**Background**

Data centres link switches, servers and patch panels with short optical cords. Technicians fit and swap them by hand in crowded panels while the neighbouring links are live. We need a 1 m single-mode duplex LC fibre patch cord: two fibres, with a pair of LC plugs at each end.

**Goals**

- Each transmitter meets a receiver, and the user can tell the two fibres apart.
- A technician can swap the two fibres at one end without tools.
- One thumb press, under 30 N, frees both plugs of a pair.
- Loss at each mated joint is 0.3 dB or less at 1310 and 1550 nm.
- Factory cost is about 2.50 dollars, at 200,000 cords a year.

**Constraints**

- Plugs mate to IEC 61754-20 and TIA-604-10. Port openings are 4.69 mm square at 6.25 mm pitch. The port's catches hold the plug's latch 8.6 mm behind its front face, and let go when the latch has dropped 1.5 mm.
- The ferrule is 1.249 mm across. Its tip stands 1.8 mm proud when free. A port pushes it back 0.5 mm, where it must press with 5 to 6 N. Some transceivers have a fixed stub, so it must be able to yield at least 1 mm.
- Apart from the latch, nothing larger than the opening may lie within 12.1 mm of the front face.
- A plug pair is at most 14 mm wide and 12 mm high.
- Length is 0.9 to 1.1 m from tip to tip, and mass at most 25 g.
- Each plug bears a 44 N pull on its cord while latched, with no load on the fibre.
- No fibre is bent tighter than 30 mm radius, as packed or at the plug.
- Exposed plastic on the plugs is rated UL 94 V-0.
- Service is indoors, from −20 to 60 °C, in dry or humid air.

---

**Two loads that must not meet**

The brief holds two very different forces. The glass faces want a steady 5 to 6 N, and the cord may be pulled with 44 N. If the pull reaches the ferrule, the faces part and the link drops. So each plug gets two separate paths. The ferrule floats on a spring. The pull goes from the cord's yarn through a crimp and the plug's body to the latch.

With the ferrule mated, the latch carries both: 44 + 5.5 = 49.5 N. I size the body for that.

**Two plugs or one block**

One block holding both ferrules would be 6.25 + 4.47 = 10.72 mm wide and save mouldings. But its fibres can't change places, and the brief wants them swapped by hand. I make four equal plugs and join each pair with a clip that comes off. Red and black boots mark the legs, and the clips hold them crossed: red is on one side at one end and on the other side at the far end.

**The floating ferrule**

The ferrule is a bought zirconia one, 6.4 mm long, with a 0.126 mm bore for the 0.125 mm glass. It is pressed into a brass barrel with a hexagonal flange, 2.65 mm across flats. At rest, a cone on the flange sits in a matching cone in the front housing and sets the tip 1.8 mm proud. Once pushed back, the hexagon has (2.9 − 2.65)/2 = 0.125 mm of float a side. The plug's frame can shift (4.69 − 4.47)/2 = 0.11 mm in its port, so straight up or sideways the port's sleeve alone aligns the ferrule. Into a corner it shifts 0.11 × √2 = 0.156 mm, but that way the hexagon gives only 0.125/cos 15° = 0.129 mm. The socket must be about 0.05 mm wider, plus tolerances. The hexagon also gives six positions, so the ferrule's small bore offset can be measured and turned to the best one before the body is closed. That serves the loss target.

The spring is 0.35 mm stainless wire, 2.3 mm outside, with 12 active coils. Its rate is Gd⁴/(8D³n) = 70,000 × 0.0150/(8 × 7.41 × 12) = 1.48 N/mm. It is 10.5 mm free and 7.3 mm fitted, so mated it gives 1.48 × 3.7 = 5.5 N. The flange meets the rear housing after 1.3 mm. The spring is then 6.0 mm long, against about 4.9 mm solid.

Turning the barrel from hexagon bar would cut away three quarters of the bar along the 1.4 mm tail. At 800,000 a year and this cost, I have it cold-headed from brass wire, pierced and nickel-plated. The ferrule's seat is 1.22 mm, +0.022/0, before plating, so every ferrule goes in tight.

**Closing the body round the spring**

The barrel and spring must go in from behind, so the body splits into a front and a rear housing. Glue would add a curing step to each plug, so they snap. The rear housing has a square stub with a barb on each side, and the barbs catch in windows in the front housing.

The front housing's walls are only about 0.5 mm thick, and a closed square would hold them together. I slit its underside from 5 mm back, so that the side walls can spring. A keel on the stub fills the slit. The barbs stand out less toward the latch, where the walls give least: they catch by 0.25 mm there and 0.45 mm toward the slit. Their bearing area is 2 × 1.55 × 0.35 = 1.085 mm², so 49.5 N gives 46 MPa. That is high for damp nylon, but a deeper catch would strain the thin walls more as the barbs go in.

The barbs need to overrun the window edges to drop in, so there is a 0.15 mm seam between the housings. If a hard push closes it, 1.15 mm of ferrule travel is left.

**Latch and release**

The latch is moulded with the front housing, rooted near the nose and rising backward. Its neck is about 0.7 mm thick and 3.3 mm wide, and it aims at the ears' lower edge so that a pull runs along it. The tension is 49.5/2.2 = 23 MPa.

PEI would keep its strength better in humid air, but its resin costs several times as much and needs hotter tools. There are ten rigid mouldings in each cord. I choose V-0 PA6 for all of them, which also fills thin walls well, and accept a smaller margin at the latch.

Two bare latches could be pressed with one thumb, but their free ends would hook other cords when a cord is drawn out. A pivoted lever would add a pin and a part. Instead the clip carries a springy trigger over both latch ends. It bends along a web just under 0.5 mm thick and a tongue cut free in the clip's roof. The latch stops when its heel lies on the housing, with the ears 1.54 mm down.

The clip slides on from behind, snaps over collars on the rear housings and stops against ribs. To swap fibres, the user slides the boots back, pinches the noses together and draws the clip off. The legs leave through its open lower corners.

**Holding the cord**

I buy a zipcord with 2.8 mm legs, each with aramid yarn and a 0.9 mm buffered fibre. Steel-spiral legs would resist crushing, but a spiral of 1.6 mm mean diameter and 0.25 mm thickness adds π × 1.6 × 0.25 × 1000 × 0.00785 = 9.9 g a leg. That breaks the 25 g limit.

The yarn is crimped between an aluminium sleeve and a post. A nylon post would creep under the squeeze, so the post is turned from brass tube, and the rear housing is moulded round it. A groove keys it against pull and a knurl against twist. The sleeve's tail only lies round the jacket, and a shrink tube holds the two together.

A PTFE guide tube runs from the barrel to 1 mm behind the post, so that epoxy needle and fibre go straight in. When the plug mates, tube and fibre slide back together with the barrel.

The boot is soft V-0 TPE, 26.5 mm long and tapering from 5.4 to 4.1 mm. Four pairs of slots, each turned 90° from the last, soften its tail. A ring inside drops into the sleeve's first bead.

**Moulding and assembly**

The front housing parts through the latch, so the latch is a side profile with stepped widths and the mould halves form the windows. A core pin enters from each end. The gate sits in a 0.2 mm relief, where its stub can't touch the port's floor. The rear housing's barbs and lugs also lie along the mould's pull. The clip draws along the plugs without a slide, and the boot's slots draw out sideways.

The order is:

1. Thread two shrink bands on the cord, split its ends and shrink the bands where the splits stop.
2. Thread boot, shrink tube and sleeve on each leg, and strip it.
3. Press the ferrule into the barrel, and add guide tube and spring.
4. Put these in the front housing and snap in the rear housing.
5. Inject epoxy, feed the fibre and cure.
6. Spread the yarn, crimp and shrink.
7. Cleave, polish and measure the loss.
8. Fit the clips crossed, push the boots home, coil in about three turns and tie.

**Check against the brief**

The model that follows doesn't yet have the changes called for here and under the floating ferrule. They must be in it before the cord is released.

- Polarity and marking: met. Red leads from one position to the other.
- Swapping fibres without tools: not shown. Pinching moves each nose 0.89 mm, of which 0.07 mm is play in the clip. The rest draws the collar at most 0.82 × 4.1/14 = 0.24 mm off the clip's middle wall, but the collar stands out 0.4 mm. It must be lower, or the bending that frees it worked out; the hand force is to be tested.
- Release: to be tested. The ears drop 1.54 mm at nominal for the 1.5 mm needed, and moulding tolerances can use up that margin, so the latch's heel must be raised to let the ears drop further. I estimate 8 N on the trigger. Latch and trigger strain about 3% at the stop, so repeated presses need a life test.
- Loss: to be tested on every cord.
- Port fit: met at rest, missed by about 0.1 mm with the trigger fully pressed. The frame is 4.47 mm, the pitch 6.25 mm and the catch 8.6 mm back. The lugs begin at 12.7 mm and the trigger at 12.85 mm, but its tip swings forward to about 12.0 mm as it goes down. The ears also swing 0.4 mm back as they duck, which moves the plug that much deeper into the port. So the trigger must be set back until its pressed tip stays 12.1 + 0.4 + 0.1 for tolerances = 12.6 mm back, with the latch ends and the front edge of the clip's roof moved back to suit. With the web as it is, it would then have to swing about 29° instead of 26°, and further still with the heel raised, and the web already strains about 3%. A web that bends so far and springs back has still to be worked out, and the life test must use the changed parts.
- Ferrule force: 5.5 N at nominal, but a spring rate 10% off would miss the band, so the springs must be made to 5 to 6 N at 6.8 mm long, and tested. Travel: met, 1.15 mm with the seam shut, for at least 1 mm.
- Pair size: met, 12.4 mm wide for at most 14, and 10.5 mm high for at most 12.
- Length: met, about 1.0 m for 0.9 to 1.1 m. Mass: met, 19 g against 25 g; 13 g of it is zipcord.
- 44 N pull: to be tested. I estimate that the barbs give at about 62 N in damp PA6, but that is 62/1.085 = 57 MPa, and damp PA6 yields at about 45 MPa or less. They need more area or a stronger resin. The latch has little margin and counts on friction at the catch, or on the port's roof, to stay up. This is the design's weakest point, and the latch's bending under the pull must be worked out. That the fibre stays unloaded isn't shown: it hangs on the yarn's stretch and the fibre's slack, still to be calculated.
- 30 mm bend radius: the coil is about 110 mm across; coil and boot are to be tested.
- V-0: rated grades are specified for all the mouldings, and their ratings are to be confirmed at these walls. Common TPE has no such rating, so the boots are moulded in one rated V-0 at 0.6 mm, as their thinnest wall is (4.1 − 2.85)/2 = 0.625 mm. It may cost more and be stiffer, so the boot's bend test must use it. Housings and clip use a V-0 grade, whose rating must hold at walls under 0.5 mm.
- −20 to 60 °C and humidity: to be tested, with the latch in damp air first.
- Cost: not costed; it must be, against 2.50 dollars, before release. The headed barrel, PA6, snap joints and slide-free clip serve it.

design.py (build123d, millimetres) builds the pieces and their assembly, and ends with product, the parts list, where each made piece names the folder of its shop programs. Its other words: bodies: what moves as one, the first standing still; joins: how the copies of a body hold; joints: a tree, each at 0 in the pose drawn; flexible: thin and springy; stops: copies that meet at the end of a range; followers: pushed along until they touch; springs: their two ends; cables: drawn only; order: each copy with the way it comes from, and how far; show: about six seconds of the product at work; set: formed after fitting; in_place: wound, tied or threaded where it sits; limbs: a latch, tab or flap that bends as part of its piece; yearly: how many are made in a year; spec: the ratings, loads, sizes and flows of such a product; tools: tool points with their payload; tolerances: datums, sizes and fits that matter, by piece.

FILE: design.py
"""Single-mode duplex LC patch cord, 1 m, coiled and tied."""
import math

from build123d import *


# The pieces of a plug share one origin, the middle of its nose: X runs back along the fibre, Z toward the latch.
# LC plug face, IEC 61754-20 and TIA-604-10
FRAME, FRAME_R, FRAME_L, PITCH = 4.47, 0.4, 12.1, 6.25
HALF = FRAME / 2
NOSE_BORE, NOSE_DEPTH = 3.1, 3.4
FERRULE_D, FERRULE_L, FERRULE_OUT, FERRULE_FACE, FIBRE_BORE = 1.249, 6.4, 4.95, 0.75, 0.126
CATCH, EAR_TOP = 8.6, 5.05
ROOT_X, ROOT_TOP, ROOT_W, ARM_W, EAR_W = 1.2, 5.65 - HALF, 3.3, 2.3, 4.3
TIP, MATED = CATCH - 10.4, 0.5  # the ferrule's end when free, and how far a port pushes it back

DRAFT, EDGE_R, BLEND = 0.5, 0.3, 0.2
SEAM, SEAM_GAP = 12, 0.15  # the gap lets the barbs overrun their windows' edges
WINDOW_X, WINDOW_L, WINDOW_W = 8.4, 1, 1.7
GAP_X, GAP, HINGE = 2.6, 0.42, (4.8, 3.25)
EAR_FOOT, EAR_FLARE, EAR_T = (6.6, 4), 1.1, 0.85
LATCH_END, LATCH_TOP, NUB_L, HEEL = 13.3, 6.9, 0.7, (11.8, 4.95)
LATCH_SIDE = [(ROOT_X, HALF - EDGE_R, 0), (ROOT_X, ROOT_TOP, 0.4), (3.3, ROOT_TOP, 3), (5.8, 3.93, 6), (CATCH, EAR_TOP, 0),
              (LATCH_END - NUB_L - 0.1, 6.1, 0.3), (LATCH_END - NUB_L, LATCH_TOP, BLEND), (LATCH_END, LATCH_TOP, BLEND),
              (LATCH_END, 6.2, 0.5), (LATCH_END - 0.25, 5.5, 0.3), (*HEEL, 0.5), (CATCH, 3.85, 0), (5.6, 3.21, 20), (3.4, 2.7, 3),
              (GAP_X, HALF + GAP, BLEND), (GAP_X, HALF, BLEND), (GAP_X + 0.5, HALF, 0), (GAP_X + 0.5, HALF - EDGE_R, 0)]  # x, z, radius
LATCH_SWING = 21.8  # until its heel lies on the housing: the ears are then within 0.1 of the root's height
SOCKET, HEX_PLAY = 3.45, 0.25  # the mated ferrule floats further than the frame can move in its port
SLIT_X, SLIT_W = 5, 2.2  # in the underside, so that the side walls can spring over the barbs
GATE_X, GATE_RELIEF_L, GATE_RELIEF = 3.9, 1.4, 0.2  # across the underside: it keeps the gate's stub off the port's floor

# Barrel, guide tube and spring
BARREL_X, FERRULE_END = TIP + FERRULE_OUT, TIP + FERRULE_L
BARREL_FACE, CONE, HEX, FLANGE_END = 1.9, 30, 2.65, 5.3
SPIGOT_D, SPIGOT_END, TAIL_D, BARREL_END, FUNNEL_D = 1.5, 7, 1.4, 9, 1.25
FERRULE_SEAT, GLASS_D, BUFFER_D, BUFFER_BORE = 1.22, 0.125, 0.9, 0.95  # the seat before plating
GUIDE_L, GUIDE_BORE, GUIDE_WALL, GUIDE_GRIP = 18, 1.2, 0.05, 0.07  # it ends behind the post, in sight of the epoxy needle
TRAVEL = 1.3  # mating takes 0.5, the ears swing 0.4 back as they duck, and the seam shuts
SPRING_D, WIRE, COILS, SPRING_FREE, SPRING_FITTED = 2.3, 0.35, 12, 10.5, 7.3  # 5.5 N when mated

# Rear housing
REAR_END = 19
LUG_X, LUG_END, LUG_OUT, LUG_TOP = FRAME_L + 0.6, 14, 0.5, -1.1  # set back from the seam, to clear a port by the overtravel of the click
STOP_W, STOP_UNDER = 2.3, 0.75  # the rib under the lug that the clip's foot pushes on
COLLAR_L, COLLAR_OUT, COLLAR_TOP = 0.9, 0.4, 1
STUB_X, STUB_PLAY, KEEL_W = FLANGE_END + TRAVEL, 0.06, 2
BARB_W, BARB_CREST, BARB_TILT = 1.55, 2.05, 0.1
POCKET_D, SPRING_FLOOR = 2.4, FLANGE_END + SPRING_FITTED

# Crimp
POST_D, POST_BORE, POST_X, POST_END, POST_CHAMFER = 3, 1.6, 16, 24, 0.15
ANCHOR, GRIPS, GROOVE_W, GROOVE_D = 17.7, (20.3, 22), 0.8, 2.7
KNURL_DEPTH = 0.15  # from the post's front to its anchor groove: it keys the post against the cord's twist
SLEEVE_END, SLEEVE_WALL, SLEEVE_TUBE = 27, 0.2, 3.6
SLEEVE_D = POST_D + 2 * SLEEVE_WALL
SHRINK_END, SHRINK_WALL, SHRINK_GRIP = 33, 0.15, 0.07

# Boot
BOOT_END, BOOT_D, BOOT_WAIST, BOOT_TAIL_D = 45.5, 5.4, (32, 5), 4.1
SLOTS, SLOT_W, BRIDGE = (35.5, 37.2, 39.7, 41.4), 0.4, 1.2
BOOT_MOUTH, BOOT_BORE, BOOT_RING = SLEEVE_D + 0.2, SLEEVE_D - 0.2, SLEEVE_D - 0.45

# Duplex clip
CLIP_PLAY, CLIP_WALL, CLIP_R, CLIP_SKIRT = 0.07, 0.75, 0.9, -0.4
CLIP_FOOT_W, CLIP_END_PLAY = 6.6, 0.1
CLIP_TOP = HALF + CLIP_PLAY + CLIP_WALL
TONGUE_L, TONGUE_T, TONGUE_SLOT = 2.3, 0.45, 0.5  # the roof under the trigger is cut free, and bends with its web
TRIGGER_W, TRIGGER_X, TRIGGER_TOP, TRIGGER_HINGE, TRIGGER_SWING = 8.6, 12.85, 7.4, (18.7, 3.5), 26.1
TRIGGER_BACK = [(REAR_END, 3.85, 1), (15, 6.75, 1.5), (14, TRIGGER_TOP - 0.05, 1), (TRIGGER_X + 0.35, TRIGGER_TOP, BLEND)]  # x, z, radius
TRIGGER_UNDER = [(TRIGGER_X, LATCH_TOP + 0.03, 0.1), (LATCH_END, LATCH_TOP + 0.03, 0.3), (13.75, 6.6, 1), (14.25, 5.8, BLEND), (15.55, 5.8, 1),
                 (REAR_END - 0.55, 3.65, 0.35), (REAR_END - 0.55, CLIP_TOP, 0.35)]

# Cord: where its ends and bands lie, and the points that its middle line runs through between them
LEG_D = 2.8
BAND_L, BAND_WALL = 10, 0.2
LEFT = Pos(0.1, -71, 6.4) * Rot(Z=130) * Rot(X=-97)
RIGHT = Pos(3.3, -72.9, 6.25) * Rot(Z=52) * Rot(X=92)
PLUGS = [end * Pos(Y=side * PITCH / 2) for end, side in ((LEFT, -1), (LEFT, 1), (RIGHT, 1), (RIGHT, -1))]  # red, black, red, black: A leads to B
BANDS = [Pos(5.5, 43, 8.5) * Rot(Z=-24), Pos(0.5, 59, 13.5) * Rot(Z=13) * Rot(Y=7)]
LEFT_RUN = [(-45.5, -21, 7), (-55, -3.5, 8), (-53.5, 18, 8.5), (-40, 37, 10), (-20.5, 47.5, 10)]
COIL = [(32.5, 28, 7.5), (46.5, -1, 9.5), (43.5, -16.5, 8), (29, -34, 9), (8.5, -45, 11.5), (-19, -40, 11), (-34.5, -27, 7.5),
        (-51.5, -1.5, 3.5), (-49.5, 24.5, 3), (-32, 46.5, 3), (-12, 58.5, 3), (14, 63.5, 3), (38, 55, 3.5), (53.5, 30, 4.5),
        (48.5, -2.5, 3), (41, -12.5, 3.5), (25.5, -34.5, 4), (6.5, -43, 4), (-21.5, -34.5, 5), (-37, -19.5, 6.5), (-50, 3.5, 11),
        (-46, 29.5, 15.5), (-27, 48, 16)]
RIGHT_RUN = [(28, 59, 10), (45.5, 45.5, 10), (54, 22.5, 12), (55, -1, 13), (49, -17.5, 10.5)]

# Twist ties, X along the bundle: one turn as (y, z), the knot's foot and tip, and the free end
TIE_RIB, TIE_FIN, TIE_LEAD, TIE_TURNS, KNOT_R = 1, 0.7, 2.5, 3, 1.4
LEFT_TIE = dict(place=Pos(-32.5, -30, 0) * Rot(Z=146),
                loop=[(4.6, 6.9), (4.6, 10.7), (-0.5, 12.1), (-4.7, 10.5), (-6.7, 7), (-5.9, 3.1), (-2, 1.6), (2.8, 2)],
                knot=[(0, 5.2, 4.2), (0, 8, 4.6)], tail=[(-0.5, 9, 7), (-1, 7.6, 9.4), (-1.5, 5.6, 11.5), (-2, 2.6, 12.8)])
RIGHT_TIE = dict(place=Pos(34, -32.5, 0) * Rot(Z=45),
                 loop=[(5.6, 9.4), (7.5, 5.3), (7, 1.2), (3.9, 0.6), (-1.6, 1.2), (-3, 4.6), (-3, 9.9), (-0.1, 12.5)],
                 knot=[(0, 3.6, 12), (0, 4.6, 14.8)], tail=[(-1, 6.2, 13.4), (-1.5, 7.2, 10), (-2, 8.4, 6.5)])


def at(place, x, y=0, z=0):
    return (place * Pos(x, y, z)).position


def turned(outline):
    """A solid of revolution about X, from (x, diameter) points."""
    with BuildPart(mode=Mode.PRIVATE) as body:
        with BuildSketch():
            Polygon(*[(x, d / 2) for x, d in outline], align=None)
        revolve(axis=Axis.X)
    return body.part


def thin_tube(bore, wall):
    return turned(bore + [(x, d + 2 * wall) for x, d in bore[::-1]])


def carved(side, plan):
    """What a side outline of (x, z, radius) corners and a plan of (x, width) rows have in common."""
    with BuildPart(mode=Mode.PRIVATE) as body:
        with BuildSketch(Plane.XZ) as outline:
            Polygon(*[(x, z) for x, z, _ in side], align=None)
            for x, z, radius in side:
                if radius:
                    fillet(outline.vertices().sort_by_distance((x, z, 0))[0], radius)
        extrude(amount=PITCH, both=True)
        with BuildSketch():
            Polygon(*[(x, -w / 2) for x, w in plan], *[(x, w / 2) for x, w in plan[::-1]], align=None)
        extrude(amount=2 * PITCH, mode=Mode.INTERSECT)
    return body.part


def cone(diameter):
    """The point (x, diameter) on the cone that barrel and seat share."""
    return BARREL_X + (diameter - BARREL_FACE) / 2 / math.tan(math.radians(CONE)), diameter


def flange(across_flats, end):
    """A hexagon behind the cone: the barrel's flange, or its seat."""
    clear = 1.2 * across_flats
    with BuildPart(mode=Mode.PRIVATE) as body:
        with BuildSketch(Plane.YZ):
            RegularPolygon(across_flats / 2, 6, major_radius=False)
        extrude(amount=end)
        add(turned([(BARREL_X, 0), cone(BARREL_FACE), cone(clear), (end, clear), (end, 0)]), mode=Mode.INTERSECT)
    return body.part


def nose_bore():
    """The drafted bore that takes the port's split sleeve."""
    return turned([(0, 0), (0, NOSE_BORE + 0.04), (NOSE_DEPTH, NOSE_BORE - 0.04), (NOSE_DEPTH, 0)])


def socket():
    """The barrel's seat, the square socket behind it."""
    with BuildPart(mode=Mode.PRIVATE) as room:
        with BuildSketch(Plane.YZ.offset(SEAM)):
            RectangleRounded(SOCKET, SOCKET, FRAME_R)
        extrude(amount=STUB_X - 2 * SEAM_GAP - SEAM, taper=DRAFT)
        with BuildSketch(Plane.YZ.offset(SEAM)), Locations((0, -HALF)):
            Rectangle(SLIT_W, FRAME)
        extrude(amount=SLIT_X - SEAM, taper=DRAFT)
        add(flange(HEX + HEX_PLAY, STUB_X))
    return room.part


def latch():
    """Wide from its root to the ears, and narrow behind them, where it passes between the port's catches."""
    ears = [(*EAR_FOOT, 0), (CATCH, EAR_TOP, 0), (CATCH, EAR_TOP - EAR_T, 0.1), (EAR_FOOT[0], EAR_FOOT[1] - EDGE_R, 0)]
    with BuildPart(mode=Mode.PRIVATE) as arm:
        for width, end in ((ROOT_W, CATCH), (ARM_W, REAR_END)):
            with BuildPart() as strip:
                add(carved(LATCH_SIDE, [(0, width), (end, width)]))
                fillet([e for e in strip.faces().filter_by(Axis.Y).edges() if e.center().Z > HALF + 0.01 and abs(e.center().X - CATCH) > 0.01], 0.15)
        with BuildPart() as pair:
            add(carved(ears, [(EAR_FOOT[0], ARM_W), (EAR_FOOT[0] + EAR_FLARE, EAR_W), (REAR_END, EAR_W)]))
            fillet([e for e in pair.edges().filter_by(Axis.Y, reverse=True) if EAR_FOOT[0] < e.center().X < CATCH - 0.1], 0.15)
    return arm.part


def make_front_housing():
    with BuildPart() as housing:
        with BuildSketch(Plane.YZ):
            RectangleRounded(FRAME, FRAME, FRAME_R)
        extrude(amount=SEAM)
        fillet(housing.edges().group_by(Axis.X)[0], EDGE_R)
        add(latch())
        add([nose_bore(), socket()], mode=Mode.SUBTRACT)
        with BuildSketch(Plane.XZ), Locations((WINDOW_X + WINDOW_L / 2, 0)):
            RectangleRounded(WINDOW_L, WINDOW_W, (WINDOW_W - BARB_W) / 2)
        extrude(amount=HALF, both=True, mode=Mode.SUBTRACT)
        with BuildSketch(Plane.XZ), Locations((GATE_X, -HALF)):
            SlotOverall(GATE_RELIEF_L, 2 * GATE_RELIEF)
        extrude(amount=HALF, both=True, mode=Mode.SUBTRACT)
    return housing.part


def spring_pocket():
    """The spring's drafted pocket, and the guide tube's passage up to the post: wider than the spring's bore, which leads the tube in."""
    return turned([(STUB_X, 0), (STUB_X, POCKET_D + 0.05), (SPRING_FLOOR, POCKET_D - 0.05), (SPRING_FLOOR, POST_BORE + 0.15),
                   (POST_X, POST_BORE + 0.1), (POST_X, 0)])


def make_post():
    with BuildPart() as post:
        add(turned([(POST_X, POST_BORE), (POST_X, POST_D), (POST_END, POST_D), (POST_END, POST_BORE)]))
        chamfer(post.edges().group_by(Axis.X)[-1], POST_CHAMFER)
        for x in (ANCHOR, *GRIPS):
            add(thin_tube([(x, GROOVE_D), (x + GROOVE_W, GROOVE_D)], POST_D), mode=Mode.SUBTRACT)
    return post.part


def make_rear_housing():
    catch, shoulder, collar = WINDOW_X + WINDOW_L, SEAM + SEAM_GAP, REAR_END - COLLAR_L
    with BuildPart() as housing:
        with BuildSketch(Plane.YZ.offset(shoulder)):
            RectangleRounded(FRAME, FRAME, FRAME_R)
        extrude(amount=REAR_END - shoulder)
        with BuildSketch(Plane.YZ.offset(shoulder)):  # the stub that fits the front housing's socket, with a keel that closes its slit
            RectangleRounded(SOCKET - STUB_PLAY, SOCKET - STUB_PLAY, FRAME_R)
            Rectangle(KEEL_W, HALF, align=(Align.CENTER, Align.MAX))
        extrude(amount=STUB_X - shoulder, taper=DRAFT)
        with BuildPart():  # its barbs, lower toward the latch, where the front housing's walls give least
            foot = SOCKET / 2 - 0.1
            for up in (1, -1):
                crest = BARB_CREST - up * BARB_TILT
                with BuildSketch(Plane.XY.offset(up * BARB_W / 2)):
                    Polygon((WINDOW_X, foot), (catch, foot), (catch, crest), (catch - BLEND, crest), align=None)
            loft()
            mirror(about=Plane.XZ)
        with BuildPart() as lug:
            with Locations((LUG_X, 0, LUG_TOP)):
                Box(LUG_END - LUG_X, FRAME + 2 * LUG_OUT, HALF + LUG_TOP, align=(Align.MIN, Align.CENTER, Align.MAX))
            fillet(lug.edges(), EDGE_R)
        with Locations((LUG_X, 0, EDGE_R - HALF)):
            Box(LUG_END - LUG_X, STOP_W, STOP_UNDER + EDGE_R, align=(Align.MIN, Align.CENTER, Align.MAX))
        with BuildSketch(Plane.XY.offset(COLLAR_TOP)):  # the collar, which the clip snaps over from behind
            Polygon((collar, 0), (REAR_END, 0), (REAR_END, HALF), (collar + 0.3, HALF + COLLAR_OUT), (collar, HALF + COLLAR_OUT), align=None)
            mirror(about=Plane.XZ)
        extrude(amount=FRAME_R - HALF - COLLAR_TOP)
        add([spring_pocket(), make_post(), turned([(POST_X, 0), (POST_X, GROOVE_D), (POST_END, GROOVE_D), (POST_END, 0)])], mode=Mode.SUBTRACT)
    return housing.part


BARREL_TAIL = [(FLANGE_END, SPIGOT_D), (SPIGOT_END, SPIGOT_D), (SPIGOT_END, TAIL_D), (BARREL_END, TAIL_D)]
BARREL_SEAT = [(FERRULE_END, FERRULE_SEAT), (BARREL_X + 0.15, FERRULE_SEAT), (BARREL_X, FERRULE_SEAT + 0.1)]


def make_barrel():
    """The ferrule's seat has a lead-in, and a funnel leads the fibre from the guide tube into the bore."""
    with BuildPart() as barrel:
        add(flange(HEX, FLANGE_END))
        add(turned([(FLANGE_END, 0), *BARREL_TAIL, (BARREL_END, 0)]))
        with Locations(Plane.YZ.offset(BARREL_END)):
            CounterSinkHole(BUFFER_BORE / 2, FUNNEL_D / 2, counter_sink_angle=90)
        add(turned([(FERRULE_END, 0), *BARREL_SEAT, (BARREL_X, 0)]), mode=Mode.SUBTRACT)
    return barrel.part


def make_ferrule():
    """Chamfered at both ends, with a funnel that leads the fibre in from behind."""
    # Tip and glass are polished together to a dome of R10, 0.007 high; it is flat here
    return turned([(TIP, FIBRE_BORE), (TIP, FERRULE_FACE), (TIP + 0.4, FERRULE_D), (FERRULE_END - 0.1, FERRULE_D),
                   (FERRULE_END, FERRULE_D - 0.1), (FERRULE_END, BUFFER_D), (FERRULE_END - 0.7, FIBRE_BORE)])


def make_guide_tube():
    bore = TAIL_D - GUIDE_GRIP
    return thin_tube([(SPIGOT_END, bore), (BARREL_END, bore), (BARREL_END + 0.3, GUIDE_BORE), (SPIGOT_END + GUIDE_L, GUIDE_BORE)], GUIDE_WALL)


def make_spring():
    with BuildPart() as spring:
        with BuildSketch():
            Circle(SPRING_D / 2)
            Circle(SPRING_D / 2 - WIRE, mode=Mode.SUBTRACT)
        extrude(amount=SPRING_FITTED)
    return spring.part


def make_sleeve():
    """As crimped: beaded into the post's grooves over the yarn. Its tail only lies round the jacket, which the shrink tube holds."""
    beads = [p for x in GRIPS for p in ((x, POST_D), (x + 0.25, GROOVE_D), (x + GROOVE_W - 0.25, GROOVE_D), (x + GROOVE_W, POST_D))]
    return thin_tube([(REAR_END, POST_D), *beads, (POST_END, POST_D), (POST_END + 0.5, LEG_D), (SLEEVE_END, LEG_D)], SLEEVE_WALL)


def make_shrink_tube():
    tail, jacket = LEG_D + 2 * SLEEVE_WALL - SHRINK_GRIP, LEG_D - SHRINK_GRIP
    return thin_tube([(POST_END + 0.5, tail), (SLEEVE_END, tail), (SLEEVE_END + 1, jacket), (SHRINK_END, jacket)], SHRINK_WALL)


def boot_bore():
    """Stretches over sleeve and shrink tube, with a ring that drops into the sleeve's first bead, and closes on the jacket."""
    ring = [(GRIPS[0], BOOT_BORE), (GRIPS[0] + GROOVE_W / 2, BOOT_RING), (GRIPS[0] + GROOVE_W, BOOT_BORE)]
    return turned([(REAR_END, 0), (REAR_END, BOOT_MOUTH), (REAR_END + 0.4, BOOT_BORE), *ring,
                   (SHRINK_END, BOOT_BORE - 0.08), (BOOT_END, LEG_D + 0.05), (BOOT_END, 0)])


def make_boot():
    with BuildPart() as boot:
        with BuildSketch():
            with BuildLine():
                flank = ThreePointArc((REAR_END, BOOT_D / 2), (BOOT_WAIST[0], BOOT_WAIST[1] / 2), (BOOT_END, BOOT_TAIL_D / 2))
                Polyline(flank @ 1, (BOOT_END, 0), (REAR_END, 0), flank @ 0)
            make_face()
        revolve(axis=Axis.X)
        fillet(boot.edges().group_by(Axis.X)[-1], BLEND)
        add(boot_bore(), mode=Mode.SUBTRACT)
        for k, x in enumerate(SLOTS):  # each pair of slots stands square to the one before
            with Locations(*[Pos(X=x) * Rot(X=90 * k + turn) * Pos(Z=BRIDGE / 2) for turn in (0, 180)]):
                Box(SLOT_W, BOOT_D, BOOT_D, align=(Align.CENTER, Align.CENTER, Align.MIN), mode=Mode.SUBTRACT)
    return boot.part


def rear_rooms():
    """Where the collars lie once the clip has snapped over them, and the room round its tongue. The middle wall's square end takes a pull.
    The skirts' ledges slope: with the noses pinched together the collars clear that wall, and the plugs come out by hand."""
    ledge, skirt, deep = REAR_END - COLLAR_L - CLIP_END_PLAY, (PITCH + FRAME) / 2, COLLAR_OUT + CLIP_PLAY
    with BuildPart(mode=Mode.PRIVATE) as rooms:
        with BuildSketch(Plane.XY.offset(COLLAR_TOP + CLIP_PLAY)):
            Polygon((ledge, 0), (REAR_END, 0), (REAR_END, skirt + deep), (ledge, skirt + deep), (ledge - deep, skirt), (ledge, PITCH / 2), align=None)
            mirror(about=Plane.XZ)
        extrude(amount=-COLLAR_TOP - HALF - 2 * CLIP_PLAY)
        with Locations((REAR_END, 0, CLIP_TOP)):
            Box(TONGUE_L, TRIGGER_W + 2 * TONGUE_SLOT, CLIP_TOP - COLLAR_TOP - CLIP_PLAY, align=(Align.MAX, Align.CENTER, Align.MAX))
    return rooms.part

def make_clip():
    pocket, root, under = FRAME + 2 * CLIP_PLAY, REAR_END - TONGUE_L, CLIP_TOP - TONGUE_T
    with BuildPart() as clip:
        with BuildSketch(Plane.YZ.offset(REAR_END)):
            RectangleRounded(PITCH + 2 * CLIP_TOP, 2 * CLIP_TOP, CLIP_R)
            with GridLocations(PITCH, 0, 2, 1):
                RectangleRounded(pocket, pocket, EDGE_R, mode=Mode.SUBTRACT)
            with Locations((0, CLIP_SKIRT - HALF)), GridLocations(CLIP_FOOT_W + FRAME, 0, 2, 1):  # the cord's legs enter by these open corners
                Rectangle(FRAME, FRAME, mode=Mode.SUBTRACT)
        extrude(amount=LUG_END - REAR_END, taper=DRAFT)
        for end, radius in ((0, EDGE_R), (-1, BLEND)):
            rim = clip.edges().group_by(Axis.X)[end]
            fillet([e for e in rim if max(abs(e.center().Y) - PITCH / 2, e.center().Z) > HALF + 0.6 * CLIP_WALL], radius)
        add(rear_rooms(), mode=Mode.SUBTRACT)
        tongue = [(root, CLIP_TOP - TONGUE_L * math.tan(math.radians(DRAFT)), 0), (root, under - EDGE_R, 0), (root + 2 * EDGE_R, under, 1), (REAR_END, under, 0.7)]
        add(carved(TRIGGER_BACK + TRIGGER_UNDER + tongue, [(TRIGGER_X, TRIGGER_W - 0.2), (root, TRIGGER_W), (REAR_END, TRIGGER_W)]))
    return clip.part


def make_band():
    with BuildPart() as band:
        with BuildSketch(Plane.YZ):
            SlotCenterToCenter(LEG_D, LEG_D + 2 * BAND_WALL, rotation=90)
            SlotCenterToCenter(LEG_D, LEG_D, rotation=90, mode=Mode.SUBTRACT)
        extrude(amount=BAND_L / 2, both=True)
    return band.part


def cable(k, diameter, finish, x, bodies):
    """What runs along one leg of the zipcord, from x in its left plug to x in its right one. k: 0 the red leg, 1 the black one under it."""
    rise, left, right = Vector(0, 0, LEG_D / 2 * (-1) ** k), Plane(LEFT).x_dir, -Plane(RIGHT).x_dir
    bands = [(at(band, side * BAND_L / 2) + rise, Plane(band).x_dir) for band in BANDS for side in (-1, 1)]
    ends = [(at(PLUGS[k], BOOT_END), left), *bands, (at(PLUGS[k + 2], BOOT_END), right)]
    path = []
    for (start, way_in), run, (end, way_out) in zip(ends[::2], (LEFT_RUN, COIL, RIGHT_RUN), ends[1::2]):
        line = Edge.make_spline([start, *[rise + p for p in run], end], tangents=[way_in, way_out], scale=False)
        count = round(line.length / 12)
        path += [["cord", line @ (i / count), line % (i / count)] for i in range(count + 1)]
    return {"d": diameter, "finish": finish, "through": [[bodies[0], at(PLUGS[k], x), left], *path, [bodies[1], at(PLUGS[k + 2], x), right]]}


def twist_tie(place, loop, knot, tail):
    """A wired strip, as its rib and two fins: it goes round the bundle, and its ends are twisted into a knot."""
    foot, tip = (Vector(p) for p in knot)
    arms = [Vector(KNOT_R, 0, 0).rotate(Axis((0, 0, 0), tip - foot), 90 * k) for k in range(7)]
    start, end = ([foot + (tip - foot) * k / 6 + arm * side for k, arm in enumerate(arms)] for side in (-1, 1))
    turns = [(TIE_LEAD * ((k + 0.5) / len(loop) - TIE_TURNS / 2), *loop[k % len(loop)]) for k in range(TIE_TURNS * len(loop))]
    strands = []
    for aside, diameter in ((-TIE_FIN, TIE_FIN), (0, TIE_RIB), (TIE_FIN, TIE_FIN)):
        points = [at(place, x + aside, y, z) for x, y, z in (*start[::-1], *turns, *end, *tail)]
        ways = [(b - a).normalized() for a, b in zip(points[:1] + points, points[1:] + points[-1:])]
        strands.append({"d": diameter, "finish": "black plastic", "through": [["cord", p, way] for p, way in zip(points, ways)]})
    return strands


if __name__ == "__main__":
    front, rear, post, barrel, ferrule = make_front_housing(), make_rear_housing(), make_post(), make_barrel(), make_ferrule()
    guide, spring, sleeve, shrink = make_guide_tube(), make_spring(), make_sleeve(), make_shrink_tube()
    boot, clip, band = make_boot(), make_clip(), make_band()
    assembly = Compound(children=[
        *[plug * front for plug in PLUGS],  # Front housing
        *[plug * rear for plug in PLUGS],  # Rear housing
        *[plug * post for plug in PLUGS],  # Crimp post
        *[plug * barrel for plug in PLUGS],  # Barrel
        *[plug * ferrule for plug in PLUGS],  # Ferrule
        *[plug * guide for plug in PLUGS],  # Guide tube
        *[plug * Pos(X=FLANGE_END) * Rot(Y=90) * spring for plug in PLUGS],  # Spring
        *[plug * sleeve for plug in PLUGS],  # Crimp sleeve
        *[plug * shrink for plug in PLUGS],  # Shrink tube
        *[plug * boot for plug in PLUGS[::2]],  # Red boot
        *[plug * boot for plug in PLUGS[1::2]],  # Black boot
        *[end * clip for end in (LEFT, RIGHT)],  # Duplex clip
        *[place * band for place in BANDS],  # Band
    ])

BLUE = "#3b70a5 plastic"
BOOTS = ["Red boot-1", "Black boot-1", "Red boot-2", "Black boot-2"]
EACH = [(n, plug, Plane(plug).x_dir) for n, plug in enumerate(PLUGS, 1)]  # a plug's number, its place, and the way back along it
ENDS = [(n, end, Plane(end).x_dir) for n, end in enumerate((LEFT, RIGHT), 1)]
PRESSED, LET_GO = ({f"trigger {n}": angle for n, _, _ in ENDS} for angle in (TRIGGER_SWING, 0))
PLUGGED, FREE = ({f"ferrule {n}": travel for n, _, _ in EACH} for travel in (MATED, 0))

product = {
    "name": "Single-mode duplex LC patch cord, 1 m",
    "yearly": 200000,
    "pieces": {
        "Front housing": {"folder": "front_housing", "material": "PA6 V0", "finish": BLUE},
        "Rear housing": {"folder": "rear_housing", "material": "PA6 V0", "finish": BLUE},
        "Duplex clip": {"folder": "clip", "material": "PA6 V0", "finish": BLUE},
        "Red boot": {"folder": "boot", "material": "TPE V0", "finish": "#c42b31 plastic"},
        "Black boot": {"folder": "boot", "material": "TPE V0", "finish": "black plastic"},
        "Barrel": {"folder": "barrel", "material": "brass C260", "finish": "nickel"},
        "Crimp post": {"folder": "post", "material": "brass C360", "finish": "brass"},
        "Crimp sleeve": {"folder": "sleeve", "material": "aluminium 3003-H14", "finish": "aluminium", "set": True},
        "Spring": {"folder": "spring", "material": "stainless steel 304", "finish": "stainless steel"},  # spring-hard wire
        "Ferrule": {"bought": "LC zirconia ferrule 1.249 x 6.4, bore 0.126", "material": "ceramic", "finish": "white ceramic", "grams": 0.05},
        "Guide tube": {"bought": "PTFE heat-shrink tubing 1.5 / 1.2, wall 0.05", "material": "PTFE", "finish": "white plastic", "grams": 0.01, "flexible": True},
        # Shrink tube and band are cross-linked and flame-retardant, and are drawn as shrunk
        "Shrink tube": {"bought": "thin-wall polyolefin heat-shrink tubing 4 / 2", "material": "LDPE", "finish": "white plastic", "grams": 0.02, "flexible": True},
        "Band": {"bought": "thin-wall polyolefin heat-shrink tubing 6 / 3", "material": "LDPE", "finish": "black plastic", "grams": 0.03, "flexible": True}},
    # The ferrule's seat is sized by a carbide punch and gauged, so that every ferrule is 0.01 or more tight
    "tolerances": {"Barrel": {"features": [{"at": [(BARREL_X + FERRULE_END) / 2, 0, 0], "d": FERRULE_SEAT, "size": [0, 0.022]}]}},
    "bodies": {"cord": ["Front housing-1"], **{f"ferrule {n}": [f"Barrel-{n}", f"Ferrule-{n}", f"Guide tube-{n}"] for n, _, _ in EACH}},
    "joins": [join for n, _, _ in EACH for join in (
        [f"Ferrule-{n}", f"Barrel-{n}", "press"],
        [f"Guide tube-{n}", f"Barrel-{n}", "press"],  # heat-shrunk on the tail
        [f"Rear housing-{n}", f"Crimp post-{n}", "overmould"],
        [f"Rear housing-{n}", f"Front housing-{n}", "snap"],
        [f"Crimp sleeve-{n}", f"Crimp post-{n}", "crimp"],  # the cord's aramid yarn is trapped between them
        [f"Shrink tube-{n}", f"Crimp sleeve-{n}", "press"],  # heat-shrunk, on the jacket too
        [BOOTS[n - 1], f"Crimp sleeve-{n}", "press"],
        [f"Duplex clip-{(n + 1) // 2}", f"Rear housing-{n}", "snap"])],
    "joints": [{"name": f"ferrule {n}", "type": "slide", "on": "cord", "moves": f"ferrule {n}", "at": at(plug, BARREL_X), "axis": back,
                "range": [0, TRAVEL]} for n, plug, back in EACH],
    "springs": [{"copy": f"Spring-{n}", "from": [f"ferrule {n}", at(plug, FLANGE_END)], "to": ["cord", at(plug, SPRING_FLOOR)]} for n, plug, _ in EACH],
    "limbs": [
        *[{"name": f"latch {n}", "of": f"Front housing-{n}", "box": [[HINGE[0], -HALF, HALF + 0.3], [REAR_END, HALF, TRIGGER_TOP]],
           "at": at(plug, HINGE[0], 0, HINGE[1]), "axis": Plane(plug).y_dir, "range": [0, LATCH_SWING]} for n, plug, _ in EACH],
        *[{"name": f"trigger {n}", "of": f"Duplex clip-{n}", "box": [[SEAM, -PITCH, TRIGGER_HINGE[1]], [REAR_END + 1, PITCH, TRIGGER_TOP + 1]],
           "at": at(end, TRIGGER_HINGE[0], 0, TRIGGER_HINGE[1]), "axis": -Plane(end).y_dir, "range": [0, TRIGGER_SWING]} for n, end, _ in ENDS]],
    "followers": [{"joint": f"latch {n}", "between": [f"latch {n}", f"trigger {(n + 1) // 2}"], "toward": -1} for n, _, _ in EACH],
    "stops": [stop for n, _, _ in EACH for stop in (
        {"joint": f"ferrule {n}", "at": 0, "between": [f"Barrel-{n}", f"Front housing-{n}"]},
        {"joint": f"ferrule {n}", "at": TRAVEL, "between": [f"Barrel-{n}", f"Rear housing-{n}"]},
        {"joint": f"latch {n}", "at": LATCH_SWING, "between": [f"latch {n}", f"Rear housing-{n}"]})],
    "cables": [
        # The zipcord: each leg's jacket and aramid yarn end in the crimp sleeves; the web between the legs is left out
        *[cable(k, LEG_D, "#e3b51e plastic", POST_END, ["cord", "cord"]) for k in (0, 1)],
        # Its two 9/125 fibres: the buffer ends in the barrels, the glass runs from tip to tip, and epoxy bonds both there
        *[cable(k, d, finish, x, [f"ferrule {k + 1}", f"ferrule {k + 3}"])
          for d, finish, x in ((BUFFER_D, "white plastic", FERRULE_END), (GLASS_D, "clear", TIP)) for k in (0, 1)],
        *twist_tie(**LEFT_TIE), *twist_tie(**RIGHT_TIE)],
    # Boots, shrink tubes and sleeves are threaded on the cord with the bands, and slid home at their steps
    "order": [
        {"put": ["Band-1", "Band-2"], "in_place": "threaded"},
        *[step for n, _, back in EACH for step in (
            {"group": f"ferrule unit {n}", "steps": [
                {"put": [f"Barrel-{n}"]},
                {"put": [f"Ferrule-{n}"], "from": -back, "travel": 3},
                {"put": [f"Guide tube-{n}"], "from": back, "travel": 3}]},
            {"group": f"rear unit {n}", "steps": [
                {"put": [f"Crimp post-{n}"]},
                {"put": [f"Rear housing-{n}"], "from": -back, "travel": 10}]},  # moulded round the post
            {"put": [f"Front housing-{n}"], "from": back, "travel": 15},
            {"put": [f"@ferrule unit {n}"], "from": back, "travel": 15},
            {"put": [f"Spring-{n}"], "from": back, "travel": 18},
            {"put": [f"@rear unit {n}"], "from": back, "travel": 18},
            {"put": [f"Crimp sleeve-{n}"], "from": back, "travel": 6},
            {"put": [f"Shrink tube-{n}"], "from": back, "travel": 6})],
        *[{"put": [f"Duplex clip-{n}"], "from": back, "travel": 22} for n, _, back in ENDS],
        *[{"put": [BOOTS[n - 1]], "from": back, "travel": 16} for n, _, back in EACH]],
    "show": [{"move": move, "seconds": 1} for move in (PRESSED, PLUGGED, LET_GO, PRESSED, FREE, LET_GO)],
    "spec": {
        "grams": 19,  # 13 of them are the zipcord
        "watts": 0,
        "mates": [["Front housing-1", "LC duplex plug"], ["Front housing-3", "LC duplex plug"]],
        "swap": {"pull": Plane(RIGHT).x_dir, "grip": "Duplex clip-2", "release": "trigger 2", "tools": False},
        "work": [{"drive": f"trigger {n}", "by": "finger", "out": f"latch {2 * n}", "travel": LATCH_SWING} for n, _, _ in ENDS],
        "loads": [{"on": "Crimp sleeve-3", "newtons": 44, "way": Plane(RIGHT).x_dir}]},
}
